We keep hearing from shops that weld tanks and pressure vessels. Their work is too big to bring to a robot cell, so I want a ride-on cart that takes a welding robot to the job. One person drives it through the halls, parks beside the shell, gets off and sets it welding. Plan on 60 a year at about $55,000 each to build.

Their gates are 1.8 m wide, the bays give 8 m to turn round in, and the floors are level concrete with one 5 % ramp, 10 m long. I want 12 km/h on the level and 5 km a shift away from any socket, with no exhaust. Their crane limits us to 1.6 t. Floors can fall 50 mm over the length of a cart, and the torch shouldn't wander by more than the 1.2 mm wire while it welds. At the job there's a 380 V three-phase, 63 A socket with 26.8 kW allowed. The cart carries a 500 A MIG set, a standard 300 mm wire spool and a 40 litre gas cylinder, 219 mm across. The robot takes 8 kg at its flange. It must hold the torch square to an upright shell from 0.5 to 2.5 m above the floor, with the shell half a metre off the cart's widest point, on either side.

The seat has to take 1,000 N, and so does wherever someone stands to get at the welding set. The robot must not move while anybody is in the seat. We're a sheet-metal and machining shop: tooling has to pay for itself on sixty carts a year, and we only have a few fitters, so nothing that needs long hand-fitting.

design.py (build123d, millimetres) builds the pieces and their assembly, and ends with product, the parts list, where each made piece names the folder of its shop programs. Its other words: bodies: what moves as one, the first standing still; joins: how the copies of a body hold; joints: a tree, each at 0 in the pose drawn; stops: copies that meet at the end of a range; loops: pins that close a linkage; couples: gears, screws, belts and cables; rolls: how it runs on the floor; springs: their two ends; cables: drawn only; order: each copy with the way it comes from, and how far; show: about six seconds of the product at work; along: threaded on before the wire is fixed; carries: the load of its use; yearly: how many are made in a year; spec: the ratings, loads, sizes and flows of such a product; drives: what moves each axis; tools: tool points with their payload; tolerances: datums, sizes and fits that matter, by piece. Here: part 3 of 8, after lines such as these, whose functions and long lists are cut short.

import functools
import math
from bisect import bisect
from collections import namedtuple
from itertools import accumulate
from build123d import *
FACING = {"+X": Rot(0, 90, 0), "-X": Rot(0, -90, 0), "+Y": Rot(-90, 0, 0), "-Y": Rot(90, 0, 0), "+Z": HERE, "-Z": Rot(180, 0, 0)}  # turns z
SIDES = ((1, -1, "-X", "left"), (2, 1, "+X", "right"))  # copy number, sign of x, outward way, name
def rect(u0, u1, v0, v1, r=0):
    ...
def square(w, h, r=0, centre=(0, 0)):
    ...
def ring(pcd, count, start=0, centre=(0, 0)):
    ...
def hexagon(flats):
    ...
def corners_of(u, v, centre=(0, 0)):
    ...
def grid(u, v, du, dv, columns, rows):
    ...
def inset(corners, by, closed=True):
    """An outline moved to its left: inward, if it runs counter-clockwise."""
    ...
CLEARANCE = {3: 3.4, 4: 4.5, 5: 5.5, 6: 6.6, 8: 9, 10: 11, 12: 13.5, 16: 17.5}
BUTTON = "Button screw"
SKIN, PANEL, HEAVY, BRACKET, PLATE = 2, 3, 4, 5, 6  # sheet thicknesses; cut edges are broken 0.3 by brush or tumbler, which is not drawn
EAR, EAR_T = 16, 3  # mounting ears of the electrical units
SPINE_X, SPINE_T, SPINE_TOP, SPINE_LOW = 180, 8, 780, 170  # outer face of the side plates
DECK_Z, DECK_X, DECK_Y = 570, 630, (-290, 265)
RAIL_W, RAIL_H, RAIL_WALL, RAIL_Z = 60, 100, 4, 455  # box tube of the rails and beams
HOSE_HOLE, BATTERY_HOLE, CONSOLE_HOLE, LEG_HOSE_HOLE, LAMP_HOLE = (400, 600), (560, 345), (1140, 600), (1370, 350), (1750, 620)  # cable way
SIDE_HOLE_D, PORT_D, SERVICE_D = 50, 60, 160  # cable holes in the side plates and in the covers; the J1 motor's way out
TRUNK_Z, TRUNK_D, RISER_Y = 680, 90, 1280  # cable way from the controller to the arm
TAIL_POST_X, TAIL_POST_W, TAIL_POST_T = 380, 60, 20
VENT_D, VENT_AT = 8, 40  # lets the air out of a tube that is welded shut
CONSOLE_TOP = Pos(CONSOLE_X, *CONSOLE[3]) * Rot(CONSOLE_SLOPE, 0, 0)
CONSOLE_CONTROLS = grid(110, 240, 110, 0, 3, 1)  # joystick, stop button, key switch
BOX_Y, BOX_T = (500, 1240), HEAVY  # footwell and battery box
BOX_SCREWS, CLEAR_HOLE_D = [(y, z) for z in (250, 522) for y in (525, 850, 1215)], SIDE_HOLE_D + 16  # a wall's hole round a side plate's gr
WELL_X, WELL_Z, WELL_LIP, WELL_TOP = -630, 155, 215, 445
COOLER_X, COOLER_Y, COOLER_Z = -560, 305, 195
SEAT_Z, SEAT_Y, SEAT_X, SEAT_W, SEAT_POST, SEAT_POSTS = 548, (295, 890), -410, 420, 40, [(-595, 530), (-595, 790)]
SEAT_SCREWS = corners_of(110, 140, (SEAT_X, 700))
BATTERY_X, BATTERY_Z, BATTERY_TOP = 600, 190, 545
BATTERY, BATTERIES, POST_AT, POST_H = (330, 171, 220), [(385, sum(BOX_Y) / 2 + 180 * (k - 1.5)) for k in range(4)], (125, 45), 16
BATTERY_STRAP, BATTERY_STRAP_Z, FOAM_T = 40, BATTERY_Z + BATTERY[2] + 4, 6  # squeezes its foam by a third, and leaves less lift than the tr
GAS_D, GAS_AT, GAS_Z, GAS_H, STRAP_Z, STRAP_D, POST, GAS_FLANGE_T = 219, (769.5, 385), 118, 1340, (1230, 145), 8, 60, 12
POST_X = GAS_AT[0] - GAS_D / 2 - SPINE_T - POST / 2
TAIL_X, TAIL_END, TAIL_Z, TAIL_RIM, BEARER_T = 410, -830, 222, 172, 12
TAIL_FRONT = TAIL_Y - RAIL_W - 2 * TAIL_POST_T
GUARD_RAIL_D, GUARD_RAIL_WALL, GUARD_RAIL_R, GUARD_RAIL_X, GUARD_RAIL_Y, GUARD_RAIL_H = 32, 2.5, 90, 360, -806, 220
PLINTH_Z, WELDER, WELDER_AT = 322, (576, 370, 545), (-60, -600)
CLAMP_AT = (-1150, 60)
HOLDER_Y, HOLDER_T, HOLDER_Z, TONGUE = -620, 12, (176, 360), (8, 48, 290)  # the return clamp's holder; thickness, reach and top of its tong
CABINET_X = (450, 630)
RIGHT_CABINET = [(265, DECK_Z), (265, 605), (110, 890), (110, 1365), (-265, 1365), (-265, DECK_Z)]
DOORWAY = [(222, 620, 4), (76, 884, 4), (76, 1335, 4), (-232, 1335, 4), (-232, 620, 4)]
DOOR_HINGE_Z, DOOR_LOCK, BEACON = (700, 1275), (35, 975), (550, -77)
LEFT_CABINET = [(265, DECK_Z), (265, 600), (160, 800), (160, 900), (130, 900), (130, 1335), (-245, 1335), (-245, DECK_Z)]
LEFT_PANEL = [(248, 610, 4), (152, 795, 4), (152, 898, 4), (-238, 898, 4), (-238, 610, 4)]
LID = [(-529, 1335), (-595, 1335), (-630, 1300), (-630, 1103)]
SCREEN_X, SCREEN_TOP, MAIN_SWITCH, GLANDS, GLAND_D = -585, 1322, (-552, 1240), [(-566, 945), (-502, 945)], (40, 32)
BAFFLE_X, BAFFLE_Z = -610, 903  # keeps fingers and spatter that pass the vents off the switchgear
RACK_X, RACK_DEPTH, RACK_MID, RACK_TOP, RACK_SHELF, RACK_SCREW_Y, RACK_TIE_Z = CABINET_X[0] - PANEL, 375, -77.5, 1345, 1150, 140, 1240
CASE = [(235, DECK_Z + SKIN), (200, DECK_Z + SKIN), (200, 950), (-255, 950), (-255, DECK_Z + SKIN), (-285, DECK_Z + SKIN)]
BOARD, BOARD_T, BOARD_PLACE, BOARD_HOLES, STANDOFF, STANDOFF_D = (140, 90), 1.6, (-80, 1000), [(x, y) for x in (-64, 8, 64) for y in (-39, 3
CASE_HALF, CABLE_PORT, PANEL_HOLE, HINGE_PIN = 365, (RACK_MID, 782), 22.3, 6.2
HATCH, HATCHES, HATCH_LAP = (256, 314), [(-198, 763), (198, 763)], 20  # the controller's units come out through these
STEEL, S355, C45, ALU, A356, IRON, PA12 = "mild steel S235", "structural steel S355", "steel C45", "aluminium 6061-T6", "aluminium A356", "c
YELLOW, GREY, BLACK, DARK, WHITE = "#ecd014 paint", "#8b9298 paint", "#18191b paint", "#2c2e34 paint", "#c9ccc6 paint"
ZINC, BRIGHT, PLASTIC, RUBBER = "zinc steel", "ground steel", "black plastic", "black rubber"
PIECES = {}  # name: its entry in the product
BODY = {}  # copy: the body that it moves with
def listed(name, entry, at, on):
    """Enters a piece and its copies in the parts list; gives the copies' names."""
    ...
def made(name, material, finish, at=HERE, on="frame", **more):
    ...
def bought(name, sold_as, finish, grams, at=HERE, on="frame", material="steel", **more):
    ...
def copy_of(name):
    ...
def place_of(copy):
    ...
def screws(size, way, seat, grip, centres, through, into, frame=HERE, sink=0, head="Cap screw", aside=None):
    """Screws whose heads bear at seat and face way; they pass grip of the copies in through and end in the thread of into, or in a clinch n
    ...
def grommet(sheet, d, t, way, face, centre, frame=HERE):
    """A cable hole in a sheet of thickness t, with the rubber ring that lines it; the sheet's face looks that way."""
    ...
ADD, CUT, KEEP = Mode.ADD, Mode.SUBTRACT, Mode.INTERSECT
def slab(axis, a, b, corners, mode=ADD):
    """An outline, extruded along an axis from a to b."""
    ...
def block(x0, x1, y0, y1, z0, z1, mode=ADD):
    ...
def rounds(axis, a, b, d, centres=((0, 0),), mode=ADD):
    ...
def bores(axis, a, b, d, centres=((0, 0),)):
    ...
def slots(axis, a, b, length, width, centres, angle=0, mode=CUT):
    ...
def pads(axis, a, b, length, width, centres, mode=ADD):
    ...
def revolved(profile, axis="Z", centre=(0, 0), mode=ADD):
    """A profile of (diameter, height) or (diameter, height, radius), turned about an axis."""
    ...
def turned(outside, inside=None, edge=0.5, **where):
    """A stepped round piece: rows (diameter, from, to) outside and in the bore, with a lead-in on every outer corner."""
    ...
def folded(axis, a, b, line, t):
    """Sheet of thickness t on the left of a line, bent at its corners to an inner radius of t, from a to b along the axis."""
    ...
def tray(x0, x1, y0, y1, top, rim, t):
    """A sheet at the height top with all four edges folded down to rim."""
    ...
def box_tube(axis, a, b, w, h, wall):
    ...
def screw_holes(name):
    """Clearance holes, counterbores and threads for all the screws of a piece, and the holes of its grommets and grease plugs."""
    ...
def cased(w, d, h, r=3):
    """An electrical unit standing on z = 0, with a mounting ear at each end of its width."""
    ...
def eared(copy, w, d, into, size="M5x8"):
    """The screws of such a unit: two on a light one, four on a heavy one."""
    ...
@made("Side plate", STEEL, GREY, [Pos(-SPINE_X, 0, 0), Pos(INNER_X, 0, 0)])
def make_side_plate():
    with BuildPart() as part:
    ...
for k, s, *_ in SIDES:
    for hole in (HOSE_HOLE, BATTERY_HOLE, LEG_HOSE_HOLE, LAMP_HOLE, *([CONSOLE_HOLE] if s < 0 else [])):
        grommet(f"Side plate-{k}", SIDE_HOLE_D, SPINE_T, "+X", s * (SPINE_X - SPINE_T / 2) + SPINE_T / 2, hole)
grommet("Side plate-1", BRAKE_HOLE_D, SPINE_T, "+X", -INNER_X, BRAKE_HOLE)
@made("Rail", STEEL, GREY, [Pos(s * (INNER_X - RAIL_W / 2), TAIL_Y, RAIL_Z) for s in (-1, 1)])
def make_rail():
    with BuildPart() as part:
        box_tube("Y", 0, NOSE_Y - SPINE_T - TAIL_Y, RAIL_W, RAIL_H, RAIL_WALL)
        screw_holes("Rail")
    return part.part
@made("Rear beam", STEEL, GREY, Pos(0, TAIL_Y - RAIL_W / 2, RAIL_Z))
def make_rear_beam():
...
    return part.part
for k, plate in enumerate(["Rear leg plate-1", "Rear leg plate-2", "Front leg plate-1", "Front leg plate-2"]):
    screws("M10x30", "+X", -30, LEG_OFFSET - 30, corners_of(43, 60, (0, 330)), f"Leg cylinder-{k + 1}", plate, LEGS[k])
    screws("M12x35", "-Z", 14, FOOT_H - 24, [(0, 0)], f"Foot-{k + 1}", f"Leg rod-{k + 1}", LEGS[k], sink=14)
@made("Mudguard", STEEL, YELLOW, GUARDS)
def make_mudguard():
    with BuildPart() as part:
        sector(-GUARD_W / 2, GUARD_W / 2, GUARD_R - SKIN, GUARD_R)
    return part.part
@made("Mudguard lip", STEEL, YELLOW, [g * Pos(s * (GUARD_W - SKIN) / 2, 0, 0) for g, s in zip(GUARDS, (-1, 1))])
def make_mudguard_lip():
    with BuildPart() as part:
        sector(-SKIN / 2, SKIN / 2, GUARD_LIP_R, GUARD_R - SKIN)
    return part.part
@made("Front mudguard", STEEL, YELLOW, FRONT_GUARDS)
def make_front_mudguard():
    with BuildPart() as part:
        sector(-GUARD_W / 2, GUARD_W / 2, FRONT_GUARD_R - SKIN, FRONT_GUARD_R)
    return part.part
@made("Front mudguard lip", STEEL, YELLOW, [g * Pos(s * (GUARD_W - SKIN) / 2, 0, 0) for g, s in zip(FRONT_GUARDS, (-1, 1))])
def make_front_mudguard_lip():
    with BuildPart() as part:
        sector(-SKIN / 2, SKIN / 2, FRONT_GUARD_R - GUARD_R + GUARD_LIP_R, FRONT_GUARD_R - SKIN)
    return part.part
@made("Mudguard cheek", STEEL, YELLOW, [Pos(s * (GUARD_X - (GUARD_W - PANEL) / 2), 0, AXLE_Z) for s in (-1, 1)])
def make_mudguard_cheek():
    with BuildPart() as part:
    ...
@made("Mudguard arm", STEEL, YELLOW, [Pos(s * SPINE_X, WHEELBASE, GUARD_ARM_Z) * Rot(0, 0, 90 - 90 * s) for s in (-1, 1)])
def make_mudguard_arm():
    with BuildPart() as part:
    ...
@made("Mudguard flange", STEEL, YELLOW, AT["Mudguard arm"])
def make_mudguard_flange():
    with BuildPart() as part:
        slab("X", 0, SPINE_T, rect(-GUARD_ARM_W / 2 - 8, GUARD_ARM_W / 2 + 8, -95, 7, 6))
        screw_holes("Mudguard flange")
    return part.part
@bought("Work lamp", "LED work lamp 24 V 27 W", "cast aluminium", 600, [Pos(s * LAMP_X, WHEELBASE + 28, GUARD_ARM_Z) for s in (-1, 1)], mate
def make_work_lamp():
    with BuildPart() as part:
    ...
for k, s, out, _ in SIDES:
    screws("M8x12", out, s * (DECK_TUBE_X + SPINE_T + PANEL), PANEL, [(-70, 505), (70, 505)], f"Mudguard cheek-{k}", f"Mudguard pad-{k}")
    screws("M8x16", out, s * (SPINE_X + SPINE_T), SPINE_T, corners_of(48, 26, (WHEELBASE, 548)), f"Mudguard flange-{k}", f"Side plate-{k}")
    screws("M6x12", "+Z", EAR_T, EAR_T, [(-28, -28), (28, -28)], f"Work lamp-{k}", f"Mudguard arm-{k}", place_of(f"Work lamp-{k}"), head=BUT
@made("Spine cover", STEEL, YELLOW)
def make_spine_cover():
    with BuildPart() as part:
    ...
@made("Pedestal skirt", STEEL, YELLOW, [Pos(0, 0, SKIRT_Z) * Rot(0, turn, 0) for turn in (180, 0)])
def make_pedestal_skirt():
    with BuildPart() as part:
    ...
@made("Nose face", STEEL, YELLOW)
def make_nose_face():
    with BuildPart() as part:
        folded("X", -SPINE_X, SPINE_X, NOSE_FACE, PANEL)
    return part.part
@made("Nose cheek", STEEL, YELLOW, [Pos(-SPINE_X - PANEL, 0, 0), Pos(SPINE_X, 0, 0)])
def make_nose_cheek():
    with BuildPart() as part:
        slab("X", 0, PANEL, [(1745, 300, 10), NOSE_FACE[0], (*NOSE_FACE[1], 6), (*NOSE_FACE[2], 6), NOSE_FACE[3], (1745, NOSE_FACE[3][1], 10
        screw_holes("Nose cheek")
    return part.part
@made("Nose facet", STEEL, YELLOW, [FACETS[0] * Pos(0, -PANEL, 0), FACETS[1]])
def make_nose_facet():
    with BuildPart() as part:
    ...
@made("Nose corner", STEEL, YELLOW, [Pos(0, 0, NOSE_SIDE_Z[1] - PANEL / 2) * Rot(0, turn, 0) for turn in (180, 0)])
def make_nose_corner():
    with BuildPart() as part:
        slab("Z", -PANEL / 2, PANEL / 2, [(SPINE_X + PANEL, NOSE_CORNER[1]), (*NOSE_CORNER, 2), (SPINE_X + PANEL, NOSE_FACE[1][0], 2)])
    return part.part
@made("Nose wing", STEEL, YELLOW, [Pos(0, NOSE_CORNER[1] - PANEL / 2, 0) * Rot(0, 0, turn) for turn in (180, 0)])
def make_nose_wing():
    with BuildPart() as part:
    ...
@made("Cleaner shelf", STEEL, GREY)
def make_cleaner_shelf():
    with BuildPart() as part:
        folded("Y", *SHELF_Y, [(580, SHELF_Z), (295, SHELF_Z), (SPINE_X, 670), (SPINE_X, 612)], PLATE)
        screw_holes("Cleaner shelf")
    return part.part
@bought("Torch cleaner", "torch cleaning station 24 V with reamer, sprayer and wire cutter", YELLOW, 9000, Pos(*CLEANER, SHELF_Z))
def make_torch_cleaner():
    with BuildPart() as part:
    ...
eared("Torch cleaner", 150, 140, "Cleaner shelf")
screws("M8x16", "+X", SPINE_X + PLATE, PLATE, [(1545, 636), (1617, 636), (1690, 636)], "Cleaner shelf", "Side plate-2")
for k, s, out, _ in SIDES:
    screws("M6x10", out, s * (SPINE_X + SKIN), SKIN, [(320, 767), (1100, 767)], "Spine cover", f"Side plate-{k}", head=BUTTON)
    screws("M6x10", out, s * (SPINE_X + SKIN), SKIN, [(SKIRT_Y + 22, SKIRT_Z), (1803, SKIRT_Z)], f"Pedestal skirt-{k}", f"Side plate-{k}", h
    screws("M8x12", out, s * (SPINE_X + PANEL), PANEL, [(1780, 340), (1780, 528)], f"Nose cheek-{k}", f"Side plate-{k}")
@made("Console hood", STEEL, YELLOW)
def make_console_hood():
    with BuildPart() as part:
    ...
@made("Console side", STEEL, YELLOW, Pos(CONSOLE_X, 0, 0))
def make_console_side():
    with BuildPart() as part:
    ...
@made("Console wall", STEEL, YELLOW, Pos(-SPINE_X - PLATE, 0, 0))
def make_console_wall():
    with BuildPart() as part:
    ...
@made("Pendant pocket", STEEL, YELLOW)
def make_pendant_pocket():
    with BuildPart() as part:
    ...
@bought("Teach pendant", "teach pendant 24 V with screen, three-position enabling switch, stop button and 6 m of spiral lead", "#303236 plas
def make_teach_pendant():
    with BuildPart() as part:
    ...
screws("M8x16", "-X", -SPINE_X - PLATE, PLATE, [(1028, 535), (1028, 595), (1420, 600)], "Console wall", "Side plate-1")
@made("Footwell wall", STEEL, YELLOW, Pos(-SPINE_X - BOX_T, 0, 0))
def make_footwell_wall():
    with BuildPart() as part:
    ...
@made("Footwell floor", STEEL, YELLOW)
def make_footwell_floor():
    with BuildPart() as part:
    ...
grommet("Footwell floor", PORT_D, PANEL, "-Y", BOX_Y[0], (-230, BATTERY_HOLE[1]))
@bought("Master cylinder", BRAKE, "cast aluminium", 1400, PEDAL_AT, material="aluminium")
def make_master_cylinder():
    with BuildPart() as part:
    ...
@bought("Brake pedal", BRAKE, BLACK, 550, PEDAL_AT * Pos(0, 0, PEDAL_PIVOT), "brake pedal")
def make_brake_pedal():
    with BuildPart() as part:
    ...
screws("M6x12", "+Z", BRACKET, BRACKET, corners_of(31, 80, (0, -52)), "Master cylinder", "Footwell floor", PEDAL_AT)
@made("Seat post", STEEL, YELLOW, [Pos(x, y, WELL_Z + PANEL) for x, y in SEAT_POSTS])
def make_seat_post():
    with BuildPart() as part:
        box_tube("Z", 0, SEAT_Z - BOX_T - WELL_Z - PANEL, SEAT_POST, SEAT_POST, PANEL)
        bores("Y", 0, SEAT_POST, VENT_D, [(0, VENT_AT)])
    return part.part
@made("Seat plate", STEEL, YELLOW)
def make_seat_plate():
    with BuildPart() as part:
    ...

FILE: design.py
@made("Cooler shelf", STEEL, YELLOW)
def make_cooler_shelf():
    with BuildPart() as part:
        folded("X", COOLER_X + 2 * PANEL + 1, -SPINE_X - BOX_T, [(COOLER_Y, WELL_TOP), (COOLER_Y, COOLER_Z), (BOX_Y[0], COOLER_Z)], PANEL)
        folded("Y", COOLER_Y + 2 * PANEL + 1, BOX_Y[0], [(COOLER_X, COOLER_Z + 45), (COOLER_X, COOLER_Z), (COOLER_X + 40, COOLER_Z)], PANEL)
        screw_holes("Cooler shelf")
    return part.part


@made("Cooler panel", STEEL, YELLOW, Pos(COOLER_X - SKIN, 0, 0))
def make_cooler_panel():
    with BuildPart() as part:
        slab("X", 0, SKIN, rect(COOLER_Y + 2, BOX_Y[0] - 2, COOLER_Z + 8, WELL_TOP, 4))
        slots("X", 0, SKIN, 56, 8, grid(COOLER_Y + 35, 300, 21, 85, 7, 2), 90)
        screw_holes("Cooler panel")
    return part.part


@bought("Torch cooler", "torch cooler 230 V 300 W, 1.2 kW of cooling, with pump, radiator and 4 litre tank", WHITE, 13000, Pos(-380, 402, COOLER_Z + PANEL))
def make_torch_cooler():
    with BuildPart() as part:
        slab("Z", 0, 215, square(280, 148, 3))
        bores("X", -140, -134, 125, [(0, 110)])
        rounds("Z", 215, 232, 44, [(80, 0)])
        screw_holes("Torch cooler")
    return part.part


screws("M6x12", "-Z", -PANEL, PANEL, corners_of(110, 50), "Cooler shelf", "Torch cooler", place_of("Torch cooler"))
screws("M6x10", "-X", COOLER_X - SKIN, SKIN, [(COOLER_Y + 35, COOLER_Z + 27), (BOX_Y[0] - 35, COOLER_Z + 27)], "Cooler panel", "Cooler shelf", head=BUTTON)
for row in (BOX_SCREWS[:3], BOX_SCREWS[3:5]):
    screws("M8x12", "-X", -SPINE_X - BOX_T, BOX_T, row, "Footwell wall", "Side plate-1", aside=[(-100, 0, 0), (0, 0, WELL_TOP + 20 - row[0][1]), (0, -100, 0), (-500, 0, 0)])


@made("Side flap", STEEL, YELLOW, on="flap")
def make_side_flap():
    """Shields the driver's legs, and folds down to let him in."""
    with BuildPart() as part:
        folded("Y", *BOX_Y, [(WELL_X - 17, WELL_TOP - PANEL), (WELL_X, WELL_TOP - PANEL), (WELL_X, WELL_LIP + 2)], PANEL)
        screw_holes("Side flap")
    return part.part


@bought("Seat", "high-backed driver's seat with head rest and two-channel occupancy switch", "#35363a plastic", 17000, Pos(SEAT_X, 0, SEAT_Z), material="vinyl")
def make_seat():
    with BuildPart() as part:
        w = SEAT_W / 2
        slab("X", -w, w, [(500, 14, 20), (900, 14, 30), (915, 135, 50), (740, 118, 200), (500, 100, 20)])
        slab("X", -w, w, [(470, 40, 30), (620, 60, 30), (600, 270, 200), (470, 570, 40), (375, 545, 40), (470, 230, 200)])
        slab("X", 65 - w, w - 65, [(385, 520), (470, 550), (372, 810, 45), (270, 780, 40)])
        for s in (-1, 1):
            slab("X", s * (w - 70), s * (w + 4), [(560, 110, 20), (655, 150, 40), (640, 290, 120), (515, 520, 30), (470, 480, 10)])  # side bolsters
            slab("X", s * (w - 70), s * (w + 4), [(600, 60, 10), (880, 60, 20), (880, 150, 40), (600, 130, 10)])
        pads("Z", 0, 14, 40, 360, [(-110, 700), (110, 700)])
        rounds("X", -w - 10, w + 10, 80, [(545, 85)])  # recliner
        screw_holes("Seat")
    return part.part


screws("M8x16", "-Z", SEAT_Z - BOX_T, BOX_T, SEAT_SCREWS, "Seat plate", "Seat")

# ======================================================================== right side: batteries, charger and gas


@made("Battery box", STEEL, YELLOW)
def make_battery_box():
    with BuildPart() as part:
        (a, b), x = BOX_Y, BATTERY_X
        folded("Z", BATTERY_Z, BATTERY_TOP - PANEL, [(x, b - 40), (x, b), (SPINE_X, b), (SPINE_X, a), (x, a), (x, a + 40)], BOX_T)
        bores("X", SPINE_X, SPINE_X + BOX_T, CLEAR_HOLE_D, [BATTERY_HOLE])
        screw_holes("Battery box")
    return part.part


@made("Battery floor", STEEL, YELLOW)
def make_battery_floor():
    with BuildPart() as part:
        folded("Y", *BOX_Y, [(BATTERY_X - 25, 130), (BATTERY_X + 8, 160), (BATTERY_X + 8, BATTERY_Z), (SPINE_X, BATTERY_Z)], BOX_T)
    return part.part


@made("Battery tray", STEEL, YELLOW, Pos(0, 0, BATTERY_Z))
def make_battery_tray():
    with BuildPart() as part:
        length, width = BATTERY[0] + 2, BATTERY[1] + 2
        slab("Z", 0, PLATE, square(length + 24, BOX_Y[1] - BOX_Y[0] - 2 * BOX_T - 2, 4, (BATTERIES[0][0], sum(BOX_Y) / 2)))
        for centre in BATTERIES:
            slab("Z", 0, PLATE, square(length, width, 6, centre), CUT)
    return part.part


@made("Battery panel", STEEL, YELLOW, Pos(BATTERY_X, 0, 0))
def make_battery_panel():
    with BuildPart() as part:
        slab("X", 0, SKIN, rect(BOX_Y[0] + 8, BOX_Y[1] - 8, BATTERY_Z + 5, BATTERY_TOP - 25, 4))
        slots("X", 0, SKIN, 50, 12, grid(655, 258, 65, 26, 8, 10))
        screw_holes("Battery panel")
    return part.part


@made("Battery lid", STEEL, YELLOW)
def make_battery_lid():
    with BuildPart() as part:
        (a, b), top = BOX_Y, BATTERY_TOP + PANEL
        folded("X", SPINE_X + 2, BATTERY_X + 2, [(b + PANEL, top - 26), (b + PANEL, top), (a - PANEL, top), (a - PANEL, top - 26)], PANEL)
        folded("Y", a + PANEL + 1, b - PANEL - 1, [(BATTERY_X + 9, top - 26), (BATTERY_X + 9, top), (BATTERY_X - 30, top)], PANEL)
        screw_holes("Battery lid")
    return part.part


grommet("Battery lid", 35, PANEL, "+Z", BATTERY_TOP + PANEL, (302, 699))


@bought("Battery", "traction battery 12 V 120 Ah, AGM", "#303236 plastic", 34000, [Pos(*c, BATTERY_Z) for c in BATTERIES], material="PP")
def make_battery():
    with BuildPart() as part:
        length, width, height = BATTERY
        slab("Z", 0, height, square(length, width, 8))
        rounds("Z", height, height + POST_H, 20, [(s * POST_AT[0], POST_AT[1]) for s in (-1, 1)])
        screw_holes("Battery")
    return part.part


def battery_post(k, sign):
    return (BATTERIES[k][0] + sign * POST_AT[0], BATTERIES[k][1] + POST_AT[1], BATTERY_Z + BATTERY[2] + POST_H)


@bought("Terminal fuse", "battery terminal fuse 250 A 58 V, with holder and cover", "#c0281e plastic", 120, Pos(*battery_post(3, 1)), material="copper")
def make_terminal_fuse():
    with BuildPart() as part:
        slab("Z", 0, 4, rect(-52, 12, -12, 12, 3))
        slab("Z", 4, 30, rect(-52, -22, -12, 12, 3))
        screw_holes("Terminal fuse")
    return part.part


screws("M8x12", "+Z", 4, 4, [(0, 0)], "Terminal fuse", "Battery-4", place_of("Terminal fuse"))


BATTERY_STRAP_AT, STRAP_END_SCREWS = Pos(BATTERIES[0][0], sum(BOX_Y) / 2, BATTERY_STRAP_Z + BATTERY_STRAP / 2), [(-38, 0), (38, 0)]
BATTERY_STRAP_HALF = (BOX_Y[1] - BOX_Y[0]) / 2 - BOX_T - SPINE_T


@made("Battery strap", STEEL, BLACK, BATTERY_STRAP_AT)
def make_battery_strap():
    """Lies midway between the posts, 95 from each, and holds the batteries down against 9 g."""
    with BuildPart() as part:
        box_tube("Y", -BATTERY_STRAP_HALF, BATTERY_STRAP_HALF, BATTERY_STRAP, BATTERY_STRAP, PANEL)
        bores("Z", 0, BATTERY_STRAP / 2, VENT_D)
    return part.part


@made("Strap end", STEEL, BLACK, [BATTERY_STRAP_AT * Rot(0, 0, turn) * Pos(0, BATTERY_STRAP_HALF, 0) for turn in (180, 0)])
def make_strap_end():
    with BuildPart() as part:
        slab("Y", 0, SPINE_T, square(104, BATTERY_STRAP + 6, 5))
        screw_holes("Strap end")
    return part.part


@bought("Battery pad", "self-adhesive foam strip 25 x 6, EPDM", RUBBER, 20, BATTERY_STRAP_AT * Pos(0, 0, -BATTERY_STRAP / 2), material="foam")
def make_battery_pad():
    with BuildPart() as part:
        slab("Z", -FOAM_T, 0, square(25, 700))
    return part.part


@bought("Charger", "battery charger 230 V to 48 V 25 A with meters", "#b4bcbc paint", 14000, Pos(470, 880, BATTERY_TOP + PANEL) * Rot(0, 0, 90))
def make_charger():
    with BuildPart() as part:
        cased(265, 250, 272)
        pads("Y", -130, -120, 66, 44, [(-40, 195), (40, 195)])
        pads("Y", -130, -128, 54, 30, [(-40, 197), (40, 197)], CUT)
        for s in (-1, 1):
            slots("X", s * 118, s * 133, 90, 24, [(0, 215)])  # grips
        pads("Y", -125, -124, 1.5, 272, [(-122, 136), (122, 136)], CUT)  # seams of the front
        bores("Y", -125, -105, 22, [(-40, 135), (40, 135)])
        screw_holes("Charger")
    return part.part


@bought("Charger red button", "battery charger 230 V to 48 V 25 A with meters", "#c0281e plastic", 20, place_of("Charger") * Pos(-40, -125, 135) * FACING["-Y"], material="PC")
def make_charger_red_button():
    with BuildPart() as part:
        turned([(22, -18, 0), (30, 0, 12)], edge=2)
    return part.part


@bought("Charger green button", "battery charger 230 V to 48 V 25 A with meters", "#2e9a5a plastic", 20, place_of("Charger") * Pos(40, -125, 135) * FACING["-Y"], material="PC")
def make_charger_green_button():
    with BuildPart() as part:
        turned([(22, -18, 0), (30, 0, 12)], edge=2)
    return part.part


@bought("Battery monitor", "battery monitor 48 V with shunt and display", "#16306e plastic", 700, Pos(545, 635, BATTERY_TOP + PANEL) * Rot(0, 0, 90), material="ABS")
def make_battery_monitor():
    with BuildPart() as part:
        cased(140, 80, 110, 8)
        slab("Y", -40, -37, rect(-55, 55, 20, 95, 4), CUT)
        screw_holes("Battery monitor")
    return part.part


eared("Charger", 265, 250, "Battery lid")
eared("Battery monitor", 140, 80, "Battery lid")
screws("M8x12", "+X", SPINE_X + BOX_T, BOX_T, BOX_SCREWS, "Battery box", "Side plate-2", aside=[(100, 0, 0), (0, 0, 700)])
screws("M6x10", "+X", BATTERY_X + SKIN, SKIN, corners_of(347, 130, (sum(BOX_Y) / 2, 355)), "Battery panel", "Battery box", head=BUTTON)
for k, y, s, way in ((1, BOX_Y[0], -1, "-Y"), (2, BOX_Y[1], 1, "+Y")):
    screws("M8x12", way, y - sum(BOX_Y) / 2, BOX_T, STRAP_END_SCREWS, "Battery box", f"Strap end-{k}", BATTERY_STRAP_AT, head=BUTTON)
    screws("M6x12", way, y + s * PANEL, PANEL, [(260, BATTERY_TOP - 14), (540, BATTERY_TOP - 14)], "Battery lid", "Battery box", head=BUTTON)


@made("Gas flange", STEEL, YELLOW, Pos(SPINE_X, GAS_AT[1], 300))
def make_gas_flange():
    with BuildPart() as part:
        slab("X", 0, GAS_FLANGE_T, square(136, 170, 10))
        screw_holes("Gas flange")
    return part.part


@made("Gas arm", STEEL, YELLOW, Pos(0, GAS_AT[1], 300))
def make_gas_arm():
    with BuildPart() as part:
        box_tube("X", SPINE_X + GAS_FLANGE_T, POST_X - POST / 2, POST, POST, RAIL_WALL)
        bores("Z", -POST / 2, 0, VENT_D, [(SPINE_X + VENT_AT, 0)])
    return part.part


@made("Gas post", STEEL, YELLOW, Pos(POST_X, GAS_AT[1], 0))
def make_gas_post():
    with BuildPart() as part:
        box_tube("Z", GAS_Z, STRAP_Z[0] + 25, POST, POST, RAIL_WALL)
    return part.part


@made("Gas foot", STEEL, YELLOW, Pos(*GAS_AT, GAS_Z))
def make_gas_foot():
    with BuildPart() as part:
        back = POST_X - POST / 2 - 12 - GAS_AT[0]
        slab("Z", -SPINE_T, 0, [(back, -45, 10), (-70, -118, 40), (118, -118, 110), (118, 118, 110), (-70, 118, 40), (back, 45, 10)])
    return part.part


@made("Gas yoke", STEEL, YELLOW, [Pos(GAS_AT[0] - GAS_D / 2, GAS_AT[1], z) for z in STRAP_Z])
def make_gas_yoke():
    with BuildPart() as part:
        slab("X", -SPINE_T, 0, square(GAS_D + 40, 50, 8))
        bores("X", -SPINE_T, 0, CLEARANCE[STRAP_D], [(s * (GAS_D + STRAP_D) / 2, 0) for s in (-1, 1)])
    return part.part


STRAP_R, STRAP_LEG, STRAP_THREAD = (GAS_D + STRAP_D) / 2, GAS_D / 2 + 25, 30


@made("Gas strap", STEEL, YELLOW, Pos(*GAS_AT, STRAP_Z[0]), threads=[{"male": True, "d": 8, "pitch": 1.25, "from": [-STRAP_LEG, y, 0], "to": [STRAP_THREAD - STRAP_LEG, y, 0]} for y in (-STRAP_R, STRAP_R)])
def make_gas_strap():
    with BuildPart() as part:
        with BuildLine() as path:
            Line((-STRAP_LEG, -STRAP_R), (0, -STRAP_R))
            ThreePointArc((0, -STRAP_R), (STRAP_R, 0), (0, STRAP_R))
            Line((0, STRAP_R), (-STRAP_LEG, STRAP_R))
        with BuildSketch(Plane((-STRAP_LEG, -STRAP_R, 0), z_dir=(1, 0, 0))):
            Circle(STRAP_D / 2)
        sweep(path=path.line)
    return part.part

listed("Lower gas strap", {**PIECES["Gas strap"], "finish": WHITE}, Pos(*GAS_AT, STRAP_Z[1]), "frame")
listed("Nut M8", {"bought": "ISO4032 M8"}, [Pos(GAS_AT[0] - GAS_D / 2 - SPINE_T, GAS_AT[1] + y, z) * FACING["-X"] for z in STRAP_Z for y in (-STRAP_R, STRAP_R)], "frame")


@functools.cache
def make_nut_m8():
    with BuildPart() as part:
        slab("Z", 0, 6.8, hexagon(13))
        bores("Z", 0, 6.8, 8)
    return part.part


GAS = "gas cylinder 40 litres, argon with 20 % CO2, with valve, regulator and flow meter"


@bought("Gas cylinder", GAS, "#686862 paint", 52000, Pos(*GAS_AT, GAS_Z))
def make_gas_cylinder():
    with BuildPart() as part:
        revolved([(0, 0), (GAS_D, 0, 14), (GAS_D, GAS_H - 130, 130), (80, GAS_H - 35, 30), (80, GAS_H), (0, GAS_H)])
        for z in (370, 930):  # buffer rings
            turned([(GAS_D + 12, z - 8, z + 8)], edge=3)
    return part.part


@bought("Gas regulator", GAS, "chrome", 1500, Pos(*GAS_AT, GAS_Z + GAS_H), material="brass")
def make_gas_regulator():
    with BuildPart() as part:
        turned([(34, 0, 80), (14, 80, 95), (60, 95, 107)], edge=1)
        turned([(46, -120, -70), (20, -70, 0)], axis="Y", centre=(0, 50), edge=1)
        rounds("X", -28, 0, 56, [(-95, 90)])  # gauge
        rounds("Y", -160, -120, 16, [(0, 50)])
        rounds("Z", 10, 170, 26, [(0, -160)])  # flow meter
    return part.part


screws("M8x20", "+X", SPINE_X + GAS_FLANGE_T, GAS_FLANGE_T, corners_of(50, 65, (GAS_AT[1], 300)), "Gas flange", "Side plate-2")

# ======================================================================== tail platform and welding source


@made("Tail platform", STEEL, YELLOW)
def make_tail_platform():
    with BuildPart() as part:
        tray(-TAIL_X, TAIL_X, TAIL_END, TAIL_FRONT, TAIL_Z, TAIL_RIM, BOX_T)
        screw_holes("Tail platform")
    return part.part


@made("Tail bearer", STEEL, YELLOW, [Pos(s * TAIL_POST_X, 0, 0) for s in (-1, 1)])
def make_tail_bearer():
    with BuildPart() as part:
        back, front, top = TAIL_END + BOX_T, TAIL_FRONT - BOX_T, TAIL_Z - BOX_T  # carries a man on the platform
        slab("X", -BEARER_T / 2, BEARER_T / 2, [(back, TAIL_RIM), (front, TAIL_RIM), (front, top, 6), (back, top, 6)])
    return part.part


@made("Tail post", STEEL, YELLOW, [Pos(s * TAIL_POST_X, TAIL_FRONT, 0) for s in (-1, 1)])
def make_tail_post():
    with BuildPart() as part:
        slab("Y", 0, TAIL_POST_T, rect(-TAIL_POST_W / 2, TAIL_POST_W / 2, TAIL_RIM, RAIL_Z + 42, 5))
        screw_holes("Tail post")
    return part.part


@made("Guard rail", STEEL, YELLOW, Pos(0, GUARD_RAIL_Y, TAIL_Z))
def make_guard_rail():
    with BuildPart() as part:
        with BuildLine() as path:
            FilletPolyline((-GUARD_RAIL_X, 0, 0), (-GUARD_RAIL_X, 0, GUARD_RAIL_H), (GUARD_RAIL_X, 0, GUARD_RAIL_H), (GUARD_RAIL_X, 0, 0), radius=GUARD_RAIL_R)
        with BuildSketch(Plane((-GUARD_RAIL_X, 0, 0))):
            Circle(GUARD_RAIL_D / 2)
            Circle(GUARD_RAIL_D / 2 - GUARD_RAIL_WALL, mode=CUT)
        sweep(path=path.line)
    return part.part


@made("Welder plinth", STEEL, YELLOW, Pos(*WELDER_AT, PLINTH_Z))
def make_welder_plinth():
    with BuildPart() as part:
        x, front, back = WELDER[0] / 2 + 30, TAIL_FRONT - 10 - WELDER_AT[1], 5 - WELDER[1] / 2
        tray(-x, x, back, front, 0, TAIL_Z - PLINTH_Z, PANEL)
        slots("X", -x, x, 70, 28, [(-110, -50), (70, -50)])
        slots("Y", back, front, 110, 28, grid(-220, -50, 220, 0, 3, 1))
        screw_holes("Welder plinth")
    return part.part


SOURCE, SOURCE_AT = "inverter MIG welding source 380 V, 500 A at 12 to 45 V, with fan", Pos(*WELDER_AT, PLINTH_Z)


@bought("Welding source", SOURCE, "#989a94 paint", 56000, SOURCE_AT)
def make_welding_source():
    with BuildPart() as part:
        x, y, h = WELDER[0] / 2, WELDER[1] / 2, WELDER[2]
        slab("X", 30 - x, x - 10, [(-y, 0), (y, 0), (y, h, 12), (-y, h, 12)])
        block(-x - EAR, x + EAR, -150, 130, 0, EAR_T)
        for a, b in ((-y, 2 - y), (y - 2, y)):
            pads("Y", a, b, 90, 6, grid(-150, 90, 0, 16, 1, 16), CUT)
        for s in (-1, 1):
            rounds("Y", s * y, s * (y + 2.5), 10, grid(55 - x, 30, x - 45, 235, 3, 3)[::2])  # screw heads
        screw_holes("Welding source")
    return part.part


@bought("Welder front", SOURCE, PLASTIC, 3000, SOURCE_AT, material="ABS")
def make_welder_front():
    with BuildPart() as part:
        x, y, h = WELDER[0] / 2, WELDER[1] / 2, WELDER[2]
        slab("X", -x, 30 - x, [(-y, EAR_T), (y, EAR_T), (y, h, 14), (-y, h, 14)])
        slab("X", -x, 4 - x, WELDER_GRILLE, CUT)
        slab("X", -x, 4 - x, rect(-160, 160, 380, 528, 6), CUT)
        pads("X", 1 - x, 4 - x, 64, 30, [(110, 505), (30, 505), (-120, 420)])  # displays
        rounds("X", -x - 12, 4 - x, 34, [(110, 440), (30, 440)])
        pads("X", 2 - x, 4 - x, 16, 12, grid(-135, 465, 28, 24, 5, 3))
    return part.part


WELDER_GRILLE = [(-160, 20), (160, 20), (160, 320), (30, 290), (-160, 290)]


@bought("Welder grille", SOURCE, WHITE, 1000, SOURCE_AT)
def make_welder_grille():
    with BuildPart() as part:
        x = WELDER[0] / 2
        slab("X", -x, 4 - x, WELDER_GRILLE)
        pads("X", -x, 2 - x, 62, 6, grid(-111, 200, 74, 15, 4, 6), CUT)
        pads("X", -x, 1 - x, 320, 2, [(0, 180)], CUT)  # seam of the terminal flap
        rounds("X", -x - 6, -x, 18, [(-125, 155)])
        rounds("X", -x - 10, -x, 34, [(-90, 70), (60, 70)])  # welding sockets
    return part.part


@bought("Welder back", SOURCE, BLACK, 2000, SOURCE_AT)
def make_welder_back():
    with BuildPart() as part:
        x, y, h = WELDER[0] / 2, WELDER[1] / 2, WELDER[2]
        slab("X", x - 10, x, rect(10 - y, y - 10, EAR_T, h - 15))
        for d in range(70, 251, 36):
            turned([(d + 18, x - 6, x)], [(d, x - 6, x)], 0, axis="X", centre=(40, 200), mode=CUT)  # fan guard
        for angle in range(0, 180, 45):
            slots("X", x - 6, x, 280, 5, [(40, 200)], angle, ADD)
        rounds("X", x, x + 2.5, 10, [*grid(-160, 45, 0, 115, 1, 5), *grid(160, 45, 0, 460, 1, 2), *corners_of(30, 45, (-100, 450))])  # screw heads
        block(x, x + 25, -40, 130, 400, 510)  # mains terminal cover
    return part.part


@bought("Return clamp", "welding return clamp 500 A", "#b8281e paint", 900, Pos(*CLAMP_AT, 0) * Rot(0, 0, 20))
def make_return_clamp():
    with BuildPart() as part:
        slab("Z", 0, 32, [(-12, 110, 4), (-26, 30, 20), (-10, 0), (-44, -100, 6), (-24, -106, 6), (0, -30), (24, -106, 6), (44, -100, 6), (10, 0), (26, 30, 20), (12, 110, 4), (0, 45)])
    return part.part


for k, s, *_ in SIDES:
    screws("M6x10", "+Z", EAR_T, EAR_T, [(s * (WELDER[0] + EAR) / 2, y) for y in (-130, 88)], "Welding source", "Welder plinth", SOURCE_AT, aside=(-100, 0, 0) if s < 0 else None)
    screws("M12x35", "-Y", TAIL_FRONT, TAIL_POST_T, [(s * TAIL_POST_X, RAIL_Z + z) for z in (-20, 20)], f"Tail post-{k}", f"Tail pad-{k}")


@made("Clamp holder", PA12, "black plastic")
def make_clamp_holder():
    """The return clamp bites its tongue. It is plastic, so that the welding circuit stays off the frame."""
    with BuildPart() as part:
        x, (thick, reach, top) = -TAIL_X - HOLDER_T, TONGUE
        slab("X", x, -TAIL_X, rect(HOLDER_Y - 40, HOLDER_Y + 40, *HOLDER_Z, 6))
        slab("Y", HOLDER_Y - thick / 2, HOLDER_Y + thick / 2, [(x - reach, top - 60), (x + 4, top - 100), (x + 4, top), (x - reach, top, 4)])
        screw_holes("Clamp holder")
    return part.part


@bought("Clamp sensor", "inductive proximity switch 40 x 26 x 12, 24 V, reach 4 mm, with a make and a break output", PLASTIC, 30,
        Plane((-TAIL_X - HOLDER_T, HOLDER_Y, HOLDER_Z[1] - 20), (0, -1, 0), (-1, 0, 0)).location, material="PA6")
def make_clamp_sensor():
    """Sees the flank of the clamp above the tongue."""
    with BuildPart() as part:
        cased(40, 26, 12)
        screw_holes("Clamp sensor")
    return part.part


eared("Clamp sensor", 40, 26, "Clamp holder", "M4x10")
screws("M4x20", "-X", -TAIL_X - HOLDER_T, HOLDER_T, corners_of(28, 10, (HOLDER_Y, 194)), "Clamp holder", "Tail platform")

# ======================================================================== cabinets and rack


def cabinet_wall(profile, t):
    slab("X", 0, t, [(*c, 4 if c[1] > DECK_Z else 0) for c in profile])


def lifted(line):
    """A cabinet's line, with its ends standing on the floor plate."""
    return [(y, max(z, DECK_Z + BRACKET)) for y, z in line]


@made("Right floor", STEEL, YELLOW, Pos(0, 0, DECK_Z))
def make_right_floor():
    with BuildPart() as part:
        slab("Z", 0, BRACKET, rect(CABINET_X[0] + PANEL, CABINET_X[1] - SKIN, RIGHT_CABINET[-1][0], RIGHT_CABINET[0][0]))
        screw_holes("Right floor")
    return part.part


@made("Right inner wall", STEEL, YELLOW, Pos(CABINET_X[0], 0, 0))
def make_right_inner_wall():
    with BuildPart() as part:
        cabinet_wall(RIGHT_CABINET, PANEL)
        bores("X", 0, PANEL, STANDOFF_D, [(BOARD_PLACE[0] + y, BOARD_PLACE[1] + z) for y, z in BOARD_HOLES])
        screw_holes("Right inner wall")
    return part.part


@made("Right outer wall", STEEL, YELLOW, Pos(CABINET_X[1] - SKIN, 0, 0))
def make_right_outer_wall():
    with BuildPart() as part:
        cabinet_wall(RIGHT_CABINET, SKIN)
        slab("X", 0, SKIN, DOORWAY, CUT)
        screw_holes("Right outer wall")
    return part.part


@made("Right back", STEEL, YELLOW)
def make_right_back():
    with BuildPart() as part:
        folded("X", CABINET_X[0] + PANEL, CABINET_X[1] - SKIN, lifted(RIGHT_CABINET[3:]), SKIN)
        bores("Z", 1300, 1400, PANEL_HOLE, [BEACON])
        screw_holes("Right back")
    return part.part


grommet("Right back", 35, SKIN, "-Y", RIGHT_CABINET[4][0], (570, 1060))


@made("Right front", STEEL, YELLOW)
def make_right_front():
    with BuildPart() as part:
        folded("X", CABINET_X[0] + PANEL, CABINET_X[1] - SKIN, lifted([*RIGHT_CABINET[:3], (RIGHT_CABINET[3][0], RIGHT_CABINET[3][1] - SKIN)]), SKIN)
        bores("Y", 100, 120, 110, [(535, 1080)])
        screw_holes("Right front")
    return part.part

@made("Door stop", STEEL, YELLOW, [Pos(CABINET_X[1] - 2 * SKIN, -70, DOORWAY[k][1]) for k in (0, 2)])
def make_door_stop():
    with BuildPart() as part:
        slab("X", 0, SKIN, square(240, 24, 3))
    return part.part


@made("Cabinet door", STEEL, YELLOW, Pos(CABINET_X[1] - SKIN, 0, 0), "door")
def make_cabinet_door():
    with BuildPart() as part:
        slab("X", 0, SKIN, inset(DOORWAY, 2))
        bores("X", 0, SKIN, PANEL_HOLE, [DOOR_LOCK])
        screw_holes("Cabinet door")
    return part.part


@made("Left floor", STEEL, YELLOW, Pos(0, 0, DECK_Z))
def make_left_floor():
    with BuildPart() as part:
        slab("Z", 0, BRACKET, rect(SKIN - CABINET_X[1], -CABINET_X[0] - PANEL, LEFT_CABINET[-1][0], LEFT_CABINET[0][0]))
        screw_holes("Left floor")
    return part.part


@made("Left inner wall", STEEL, YELLOW, Pos(-CABINET_X[0] - PANEL, 0, 0))
def make_left_inner_wall():
    with BuildPart() as part:
        cabinet_wall(LEFT_CABINET, PANEL)
        screw_holes("Left inner wall")
    return part.part


@made("Left outer wall", STEEL, YELLOW, Pos(-CABINET_X[1], 0, 0))
def make_left_outer_wall():
    with BuildPart() as part:
        top = LID[-1][1] - 3
        slab("X", 0, SKIN, [*LEFT_CABINET[:5], (LEFT_CABINET[5][0], top), (LEFT_CABINET[6][0], top), LEFT_CABINET[7]])
        slab("X", 0, SKIN, inset(LEFT_PANEL, 26), CUT)
        slots("X", 0, SKIN, 44, 14, [*grid(-175, 1045, 37, 0, 8, 1), *grid(-101, 975, 37, 0, 6, 1)], 90)
        slots("X", 0, SKIN, 78, 56, [(-160, 950)], 90)
        screw_holes("Left outer wall")
    return part.part


def under_lid():
    """Trims a wall of the left cabinet to lie under the lid."""
    edge = inset(LID, SKIN + 1, closed=False)
    slab("Y", -300, 140, [(LID[0][0] + 2, 1400), (-700, 1400), (-700, LID[3][1] - 3), (edge[3][0], LID[3][1] - 3), edge[2], (edge[1][0] - 4, LID[0][1] - 7), (LID[0][0] + 2, LID[0][1] - 7)], CUT)


@made("Left back", STEEL, YELLOW)
def make_left_back():
    with BuildPart() as part:
        folded("X", SKIN - CABINET_X[1], -CABINET_X[0] - PANEL, lifted(LEFT_CABINET[5:]), SKIN)
        under_lid()
        bores("Y", -250, -240, PANEL_HOLE, [MAIN_SWITCH])
        for d, centre in zip(GLAND_D, GLANDS):
            bores("Y", -250, -240, d + 0.2, [centre])
        screw_holes("Left back")
    return part.part


@made("Left front", STEEL, YELLOW)
def make_left_front():
    with BuildPart() as part:
        folded("X", SKIN - CABINET_X[1], -CABINET_X[0] - PANEL, lifted([*LEFT_CABINET[:5], (LEFT_CABINET[5][0], LEFT_CABINET[5][1] - SKIN)]), SKIN)
        under_lid()
    return part.part


@made("Screen panel", STEEL, YELLOW)
def make_screen_panel():
    """Welded all round, so that the mains compartment stays shut when the lid is up."""
    with BuildPart() as part:
        roof, sill = (LID[0][0] + 6, LID[0][1] - SKIN), LID[3][1] - 3
        folded("Y", LEFT_CABINET[6][0] + SKIN, LEFT_CABINET[5][0] - SKIN, [roof, (roof[0], SCREEN_TOP), (SCREEN_X, SCREEN_TOP), (SCREEN_X, sill), (SKIN - CABINET_X[1], sill)], SKIN)
        bores("X", SCREEN_X - 5, SCREEN_X + 5, 40, [(-57, 1200)])
        slab("X", roof[0] - 2 * SKIN, roof[0] + 2 * SKIN, ring(4 * SKIN, 4, 0, (LEFT_CABINET[6][0] + SKIN, roof[1] + 1)), CUT)  # clears the bend of the back
        screw_holes("Screen panel")
    return part.part


@made("Vent baffle", STEEL, YELLOW)
def make_vent_baffle():
    """Its slits lie above the vents of the outer wall, not behind them."""
    with BuildPart() as part:
        folded("Y", LEFT_CABINET[6][0] + SKIN, LEFT_CABINET[5][0] - SKIN, [(BAFFLE_X, LID[3][1] - 3 - SKIN), (BAFFLE_X, BAFFLE_Z), (SKIN - CABINET_X[1], BAFFLE_Z)], SKIN)
        pads("X", BAFFLE_X, BAFFLE_X + SKIN, 50, 2.4, [c for z in (1003, 1075) for c in grid(-202, z, 58, 7, 6, 3)], CUT)
    return part.part


@made("Left panel", STEEL, YELLOW, Pos(-CABINET_X[1] - SKIN, 0, 0))
def make_left_panel():
    with BuildPart() as part:
        slab("X", 0, SKIN, LEFT_PANEL)
        screw_holes("Left panel")
    return part.part


@made("Screen lid", STEEL, YELLOW, on="lid")
def make_screen_lid():
    with BuildPart() as part:
        folded("Y", LEFT_CABINET[6][0], LEFT_CABINET[5][0], LID, SKIN)
        slots("X", -640, -620, 50, 14, grid(-45, 1155, 37, 85, 5, 2), 90)
        slots("X", -640, -620, 160, 6, [(-145, 1155)])
        screw_holes("Screen lid")
    return part.part


screws("M5x8", "-X", -CABINET_X[1] - SKIN, SKIN, [(-225, 623), (220, 623), (-225, 885), (139, 885)], "Left panel", "Left outer wall", head=BUTTON)


@bought("Cable cleat", "cable cleat 110, black", PLASTIC, 40, Plane((-600, LEFT_CABINET[6][0], 820), (0, 0, 1), (0, -1, 0)).location, material="PA6")
def make_cable_cleat():
    with BuildPart() as part:
        cased(40, 26, 16, 3)
        slots("Z", 16, 24, 110, 14, [(0, 0)], mode=ADD)
        bores("Z", 16, 24, 10, [(-28, 0), (28, 0)])
        screw_holes("Cable cleat")
    return part.part


eared("Cable cleat", 40, 26, "Left back")

RACK_SIDES = [Pos(s * RACK_X, RACK_MID, 0) * Rot(0, 0, 90 - 90 * s) for s in (-1, 1)]


@made("Rack foot", STEEL, GREY, RACK_SIDES)
def make_rack_foot():
    with BuildPart() as part:
        slab("Z", DECK_Z, DECK_Z + BRACKET, rect(-75, 0, -RACK_DEPTH / 2, RACK_DEPTH / 2, 3))
        screw_holes("Rack foot")
    return part.part


@made("Rack side", STEEL, GREY, RACK_SIDES)
def make_rack_side():
    with BuildPart() as part:
        y = RACK_DEPTH / 2
        folded("Z", DECK_Z + BRACKET, RACK_TOP, [(-62, -y), (0, -y), (0, y), (-62, y)], PANEL)
        bores("X", -PANEL, 0, PORT_D + 16, [(0, CABLE_PORT[1])])
        screw_holes("Rack side")
    return part.part


@made("Rack pad", STEEL, GREY, [side * Pos(0, y, RACK_TIE_Z) for side in RACK_SIDES for y in (-RACK_SCREW_Y, RACK_SCREW_Y)])
def make_rack_pad():
    with BuildPart() as part:
        slab("X", 0, PANEL, square(30, 30, 3))  # the cabinets' tops are screwed to these
        screw_holes("Rack pad")
    return part.part


@made("Rack shelf", STEEL, GREY, [Pos(0, RACK_MID, z) for z in (RACK_SHELF, RACK_TOP)])
def make_rack_shelf():
    with BuildPart() as part:
        x, y = RACK_X - 2 * PANEL - 1, RACK_DEPTH / 2 - PANEL
        folded("X", -x, x, [(y, -60), (y, 0), (-y, 0), (-y, -60)], SKIN)
    return part.part


@made("Controller hood", STEEL, YELLOW)
def make_controller_hood():
    with BuildPart() as part:
        folded("X", -CASE_HALF, CASE_HALF, CASE, SKIN)
        for centre in HATCHES:
            slab("Y", CASE[3][0], CASE[3][0] + SKIN, square(*HATCH, 8, centre), CUT)
        screw_holes("Controller hood")
    return part.part


@made("Controller hatch", STEEL, YELLOW, [Pos(x, CASE[3][0], z) for x, z in HATCHES])
def make_controller_hatch():
    with BuildPart() as part:
        slab("Y", -SKIN, 0, square(HATCH[0] + 2 * HATCH_LAP, HATCH[1] + 2 * HATCH_LAP, 6))
        slots("Y", -SKIN, 0, 90, 8, grid(-55, -121, 110, 22, 2, 12))
        screw_holes("Controller hatch")
    return part.part


@made("Controller end", STEEL, YELLOW, [Pos(-CASE_HALF - SKIN, 0, 0), Pos(CASE_HALF, 0, 0)])
def make_controller_end():
    with BuildPart() as part:
        slab("X", 0, SKIN, [(CASE[3][0], DECK_Z), (CASE[2][0], DECK_Z), (*CASE[2], 4), (*CASE[3], 4)])
        screw_holes("Controller end")
    return part.part


grommet("Controller hood", TRUNK_D, SKIN, "+Y", CASE[2][0], (0, TRUNK_Z))
grommet("Controller hood", PORT_D, SKIN, "-Y", CASE[3][0], (0, 640))
screws("M5x8", "+Z", DECK_Z + SKIN, SKIN, [(x, y) for x in (-300, 300) for y in (CASE[0][0] - 14, CASE[-1][0] + 13)], "Controller hood", "Deck", head=BUTTON)
for k, s, out, side in SIDES:
    wall = f"{side.title()} inner wall"
    grommet(f"Controller end-{k}", PORT_D, SKIN, "+X", s * (CASE_HALF + SKIN / 2) + SKIN / 2, CABLE_PORT)
    grommet(wall, PORT_D, PANEL, out, s * (CABINET_X[0] + PANEL), CABLE_PORT)
    screws("M5x8", "-Y", CASE[3][0] - SKIN, SKIN, corners_of(110, (HATCH[1] + HATCH_LAP) / 2, HATCHES[k - 1]), f"Controller hatch-{k}", "Controller hood", head=BUTTON)
    screws("M6x16", "-Z", DECK_Z - BRACKET, BRACKET, corners_of(50, 205, (s * 545, 0)), "Deck", f"{side.title()} floor")
    screws("M6x16", "-Z", DECK_Z - BRACKET, BRACKET, [(s * (RACK_X - 36), RACK_MID + y) for y in (-RACK_SCREW_Y, RACK_SCREW_Y)], "Deck", f"Rack foot-{k}")
    for pad, y in enumerate((-RACK_SCREW_Y, RACK_SCREW_Y), 2 * k - 1):
        screws("M6x16", "-X", -PANEL, 2 * PANEL, [(y, RACK_TIE_Z)], [f"Rack side-{k}", f"Rack pad-{pad}"], wall, RACK_SIDES[k - 1], aside=[(-s * 200, 0, 0), (0, -700, 0)])

# ======================================================================== hinges and panel controls

HINGES = [  # place: z along the pin, x toward the leaf that moves, y off the sheet; the fixed sheet; the moving sheet
    *((Plane((CABINET_X[1], DOORWAY[-1][0] + 1, z), (0, 1, 0), (0, 0, -1)).location, "Right outer wall", "Cabinet door") for z in DOOR_HINGE_Z),
    *((Plane((LID[0][0] + 1, y, LID[0][1]), (-1, 0, 0), (0, 1, 0)).location, "Left back", "Screen lid") for y in (-170, 55)),
    *((Plane((WELL_X, y, WELL_LIP + 1), (0, 0, 1), (0, -1, 0)).location, "Footwell floor", "Side flap") for y in (730, 1030)),
]
HINGE = "torque hinge 54 x 56, 4 N m, black"


@bought("Hinge fixed leaf", HINGE, BLACK, 35, [h[0] for h in HINGES], material="zinc")
def make_hinge_fixed_leaf():
    with BuildPart() as part:
        slab("Y", 0, 4, rect(-27, -1, -28, 28, 3))
        rounds("Z", -28, 28, 12, [(0, HINGE_PIN)])
        block(-6.5, 7, -1, 13, -14.1, 14.1, CUT)
        rounds("Z", -20, 20, 5, [(0, HINGE_PIN)])
        screw_holes("Hinge fixed leaf")
    return part.part

@bought("Hinge moving leaf", HINGE, BLACK, 30, [h[0] for h in HINGES], [BODY[copy_of(h[2])] for h in HINGES], "zinc")
def make_hinge_moving_leaf():
    with BuildPart() as part:
        slab("Y", 0, 4, rect(6.5, 27, -28, 28, 3))
        block(1, 8, 0, 4, -14, 14)
        rounds("Z", -14, 14, 12, [(0, HINGE_PIN)])
        bores("Z", -14, 14, 5.1, [(0, HINGE_PIN)])
        screw_holes("Hinge moving leaf")
    return part.part


for k, (place, fixed, moving) in enumerate(HINGES):
    screws("M5x10", "+Y", 4, 4, [(-17, -16), (-17, 16)], f"Hinge fixed leaf-{k + 1}", fixed, place, head=BUTTON)
    screws("M5x10", "+Y", 4, 4, [(17, -16), (17, 16)], f"Hinge moving leaf-{k + 1}", moving, place, head=BUTTON)

CONTROLS = {  # all fit a 22 mm hole and are drawn tight from behind the sheet
    "Joystick": CONSOLE_TOP * Pos(*CONSOLE_CONTROLS[0]), "Stop button": CONSOLE_TOP * Pos(*CONSOLE_CONTROLS[1]), "Key switch": CONSOLE_TOP * Pos(*CONSOLE_CONTROLS[2]),
    "Main switch": Pos(MAIN_SWITCH[0], LEFT_CABINET[6][0], MAIN_SWITCH[1]) * FACING["-Y"], "Beacon": Pos(*BEACON, RIGHT_CABINET[3][1]),
}
LOCK_AT = Pos(CABINET_X[1], *DOOR_LOCK) * FACING["+X"]
BARREL = [{"male": True, "d": 22, "pitch": 1.5, "from": [0, 0, 0], "to": [0, 0, -14]}]
BARREL_NUT = [{"male": False, "d": 22, "pitch": 1.5, "from": [0, 0, -SKIN], "to": [0, 0, -16]}]


@bought("Joystick", "joystick 24 V, two axes, 22 mm mount", PLASTIC, 90, CONTROLS["Joystick"], material="PA6", threads=BARREL)
def make_joystick():
    with BuildPart() as part:
        revolved([(0, -14), (22, -14), (22, 0), (56, 0), (52, 8), (16, 28), (14, 42), (30, 50, 8), (26, 66, 8), (0, 66)])
    return part.part


@bought("Stop button", "emergency stop button 40 mm, two channels", "#c0281e plastic", 50, CONTROLS["Stop button"], material="PA6", threads=BARREL)
def make_stop_button():
    with BuildPart() as part:
        revolved([(0, -14), (22, -14), (22, 0), (30, 0), (30, 16), (40, 18), (40, 30, 7), (0, 30)])
    return part.part


@bought("Key switch", "key selector switch 22 mm, off, drive, teach and weld, two channels", PLASTIC, 60, CONTROLS["Key switch"], material="PA6", threads=BARREL)
def make_key_switch():
    with BuildPart() as part:
        turned([(22, -14, 0), (30, 0, 14)])
        slab("Y", -1, 1, rect(-10, 10, 12, 38, 4))
    return part.part


@bought("Main switch", "lockable handle for a rotary isolator, 22 mm mount", "#3a2626 plastic", 150, CONTROLS["Main switch"], material="PA6", threads=BARREL)
def make_main_switch():
    with BuildPart() as part:
        turned([(22, -14, 0), (84, 0, 8), (56, 8, 18)], edge=1)
        slab("Z", 18, 36, square(62, 14, 6))
    return part.part


@bought("Isolator", "rotary isolator 380 V 63 A, four poles, with 22 mm fixing ring and shrouded terminals", PLASTIC, 330, CONTROLS["Main switch"], material="PA6", threads=BARREL_NUT)
def make_isolator():
    with BuildPart() as part:
        rounds("Z", -18, -SKIN, 34)
        slab("Z", -82, -18, square(52, 76, 3))
        bores("Z", -16, -SKIN, 22)
    return part.part


@bought("Beacon", "LED beacon 24 V 5 W, red, with sounder", "#d8141e plastic", 450, CONTROLS["Beacon"], material="PC", threads=BARREL)
def make_beacon():
    with BuildPart() as part:
        revolved([(0, -14), (22, -14), (22, 0), (92, 0), (92, 30), (108, 34), (108, 48), (102, 50), (96, 146, 34), (0, 146)])
    return part.part


@bought("Contact block", "contact block with 22 mm fixing ring and screw terminals", PLASTIC, 40, list(CONTROLS.values())[:len(CONSOLE_CONTROLS)], material="PA6", threads=BARREL_NUT)
def make_contact_block():
    with BuildPart() as part:
        rounds("Z", -18, -SKIN, 34)
        slab("Z", -48, -18, square(30, 30, 3))
        bores("Z", -16, -SKIN, 22)
    return part.part


LOCK = "quarter-turn lock with T handle and detent, chrome, 22 mm mount"


@bought("Lock housing", LOCK, "chrome", 170, LOCK_AT, "door", "zinc", threads=BARREL)
def make_lock_housing():
    with BuildPart() as part:
        rounds("Z", -14, 0, 22)
        slots("Z", 0, 7, 160, 32, [(0, 0)], mode=ADD)
        bores("Z", -14, 7, 12.1)
    return part.part


@bought("Door handle", LOCK, "chrome", 80, LOCK_AT, "lock", "zinc")
def make_door_handle():
    with BuildPart() as part:
        rounds("Z", -14.2, 8, 12)
        slots("Z", 7.1, 13, 120, 16, [(0, 0)], mode=ADD)
        screw_holes("Door handle")
    return part.part


@bought("Fixing ring", "fixing ring M22 x 1.5", ZINC, 15, [LOCK_AT, CONTROLS["Beacon"]], ["door", "frame"], threads=[{**BARREL_NUT[0], "to": [0, 0, -SKIN - 6]}])
def make_fixing_ring():
    with BuildPart() as part:
        slab("Z", -SKIN - 6, -SKIN, hexagon(27))
        bores("Z", -SKIN - 6, -SKIN, 22)
    return part.part


@bought("Lock tongue", "cranked lock tongue 56", ZINC, 30, LOCK_AT, "lock")
def make_lock_tongue():
    with BuildPart() as part:
        folded("X", -10, 10, [(56, -SKIN - 0.2), (24, -SKIN - 0.2), (24, -14.2), (-10, -14.2)], PANEL)
        screw_holes("Lock tongue")
    return part.part


screws("M5x10", "-Z", -14.2 - PANEL, PANEL, [(0, 0)], "Lock tongue", "Door handle", LOCK_AT)
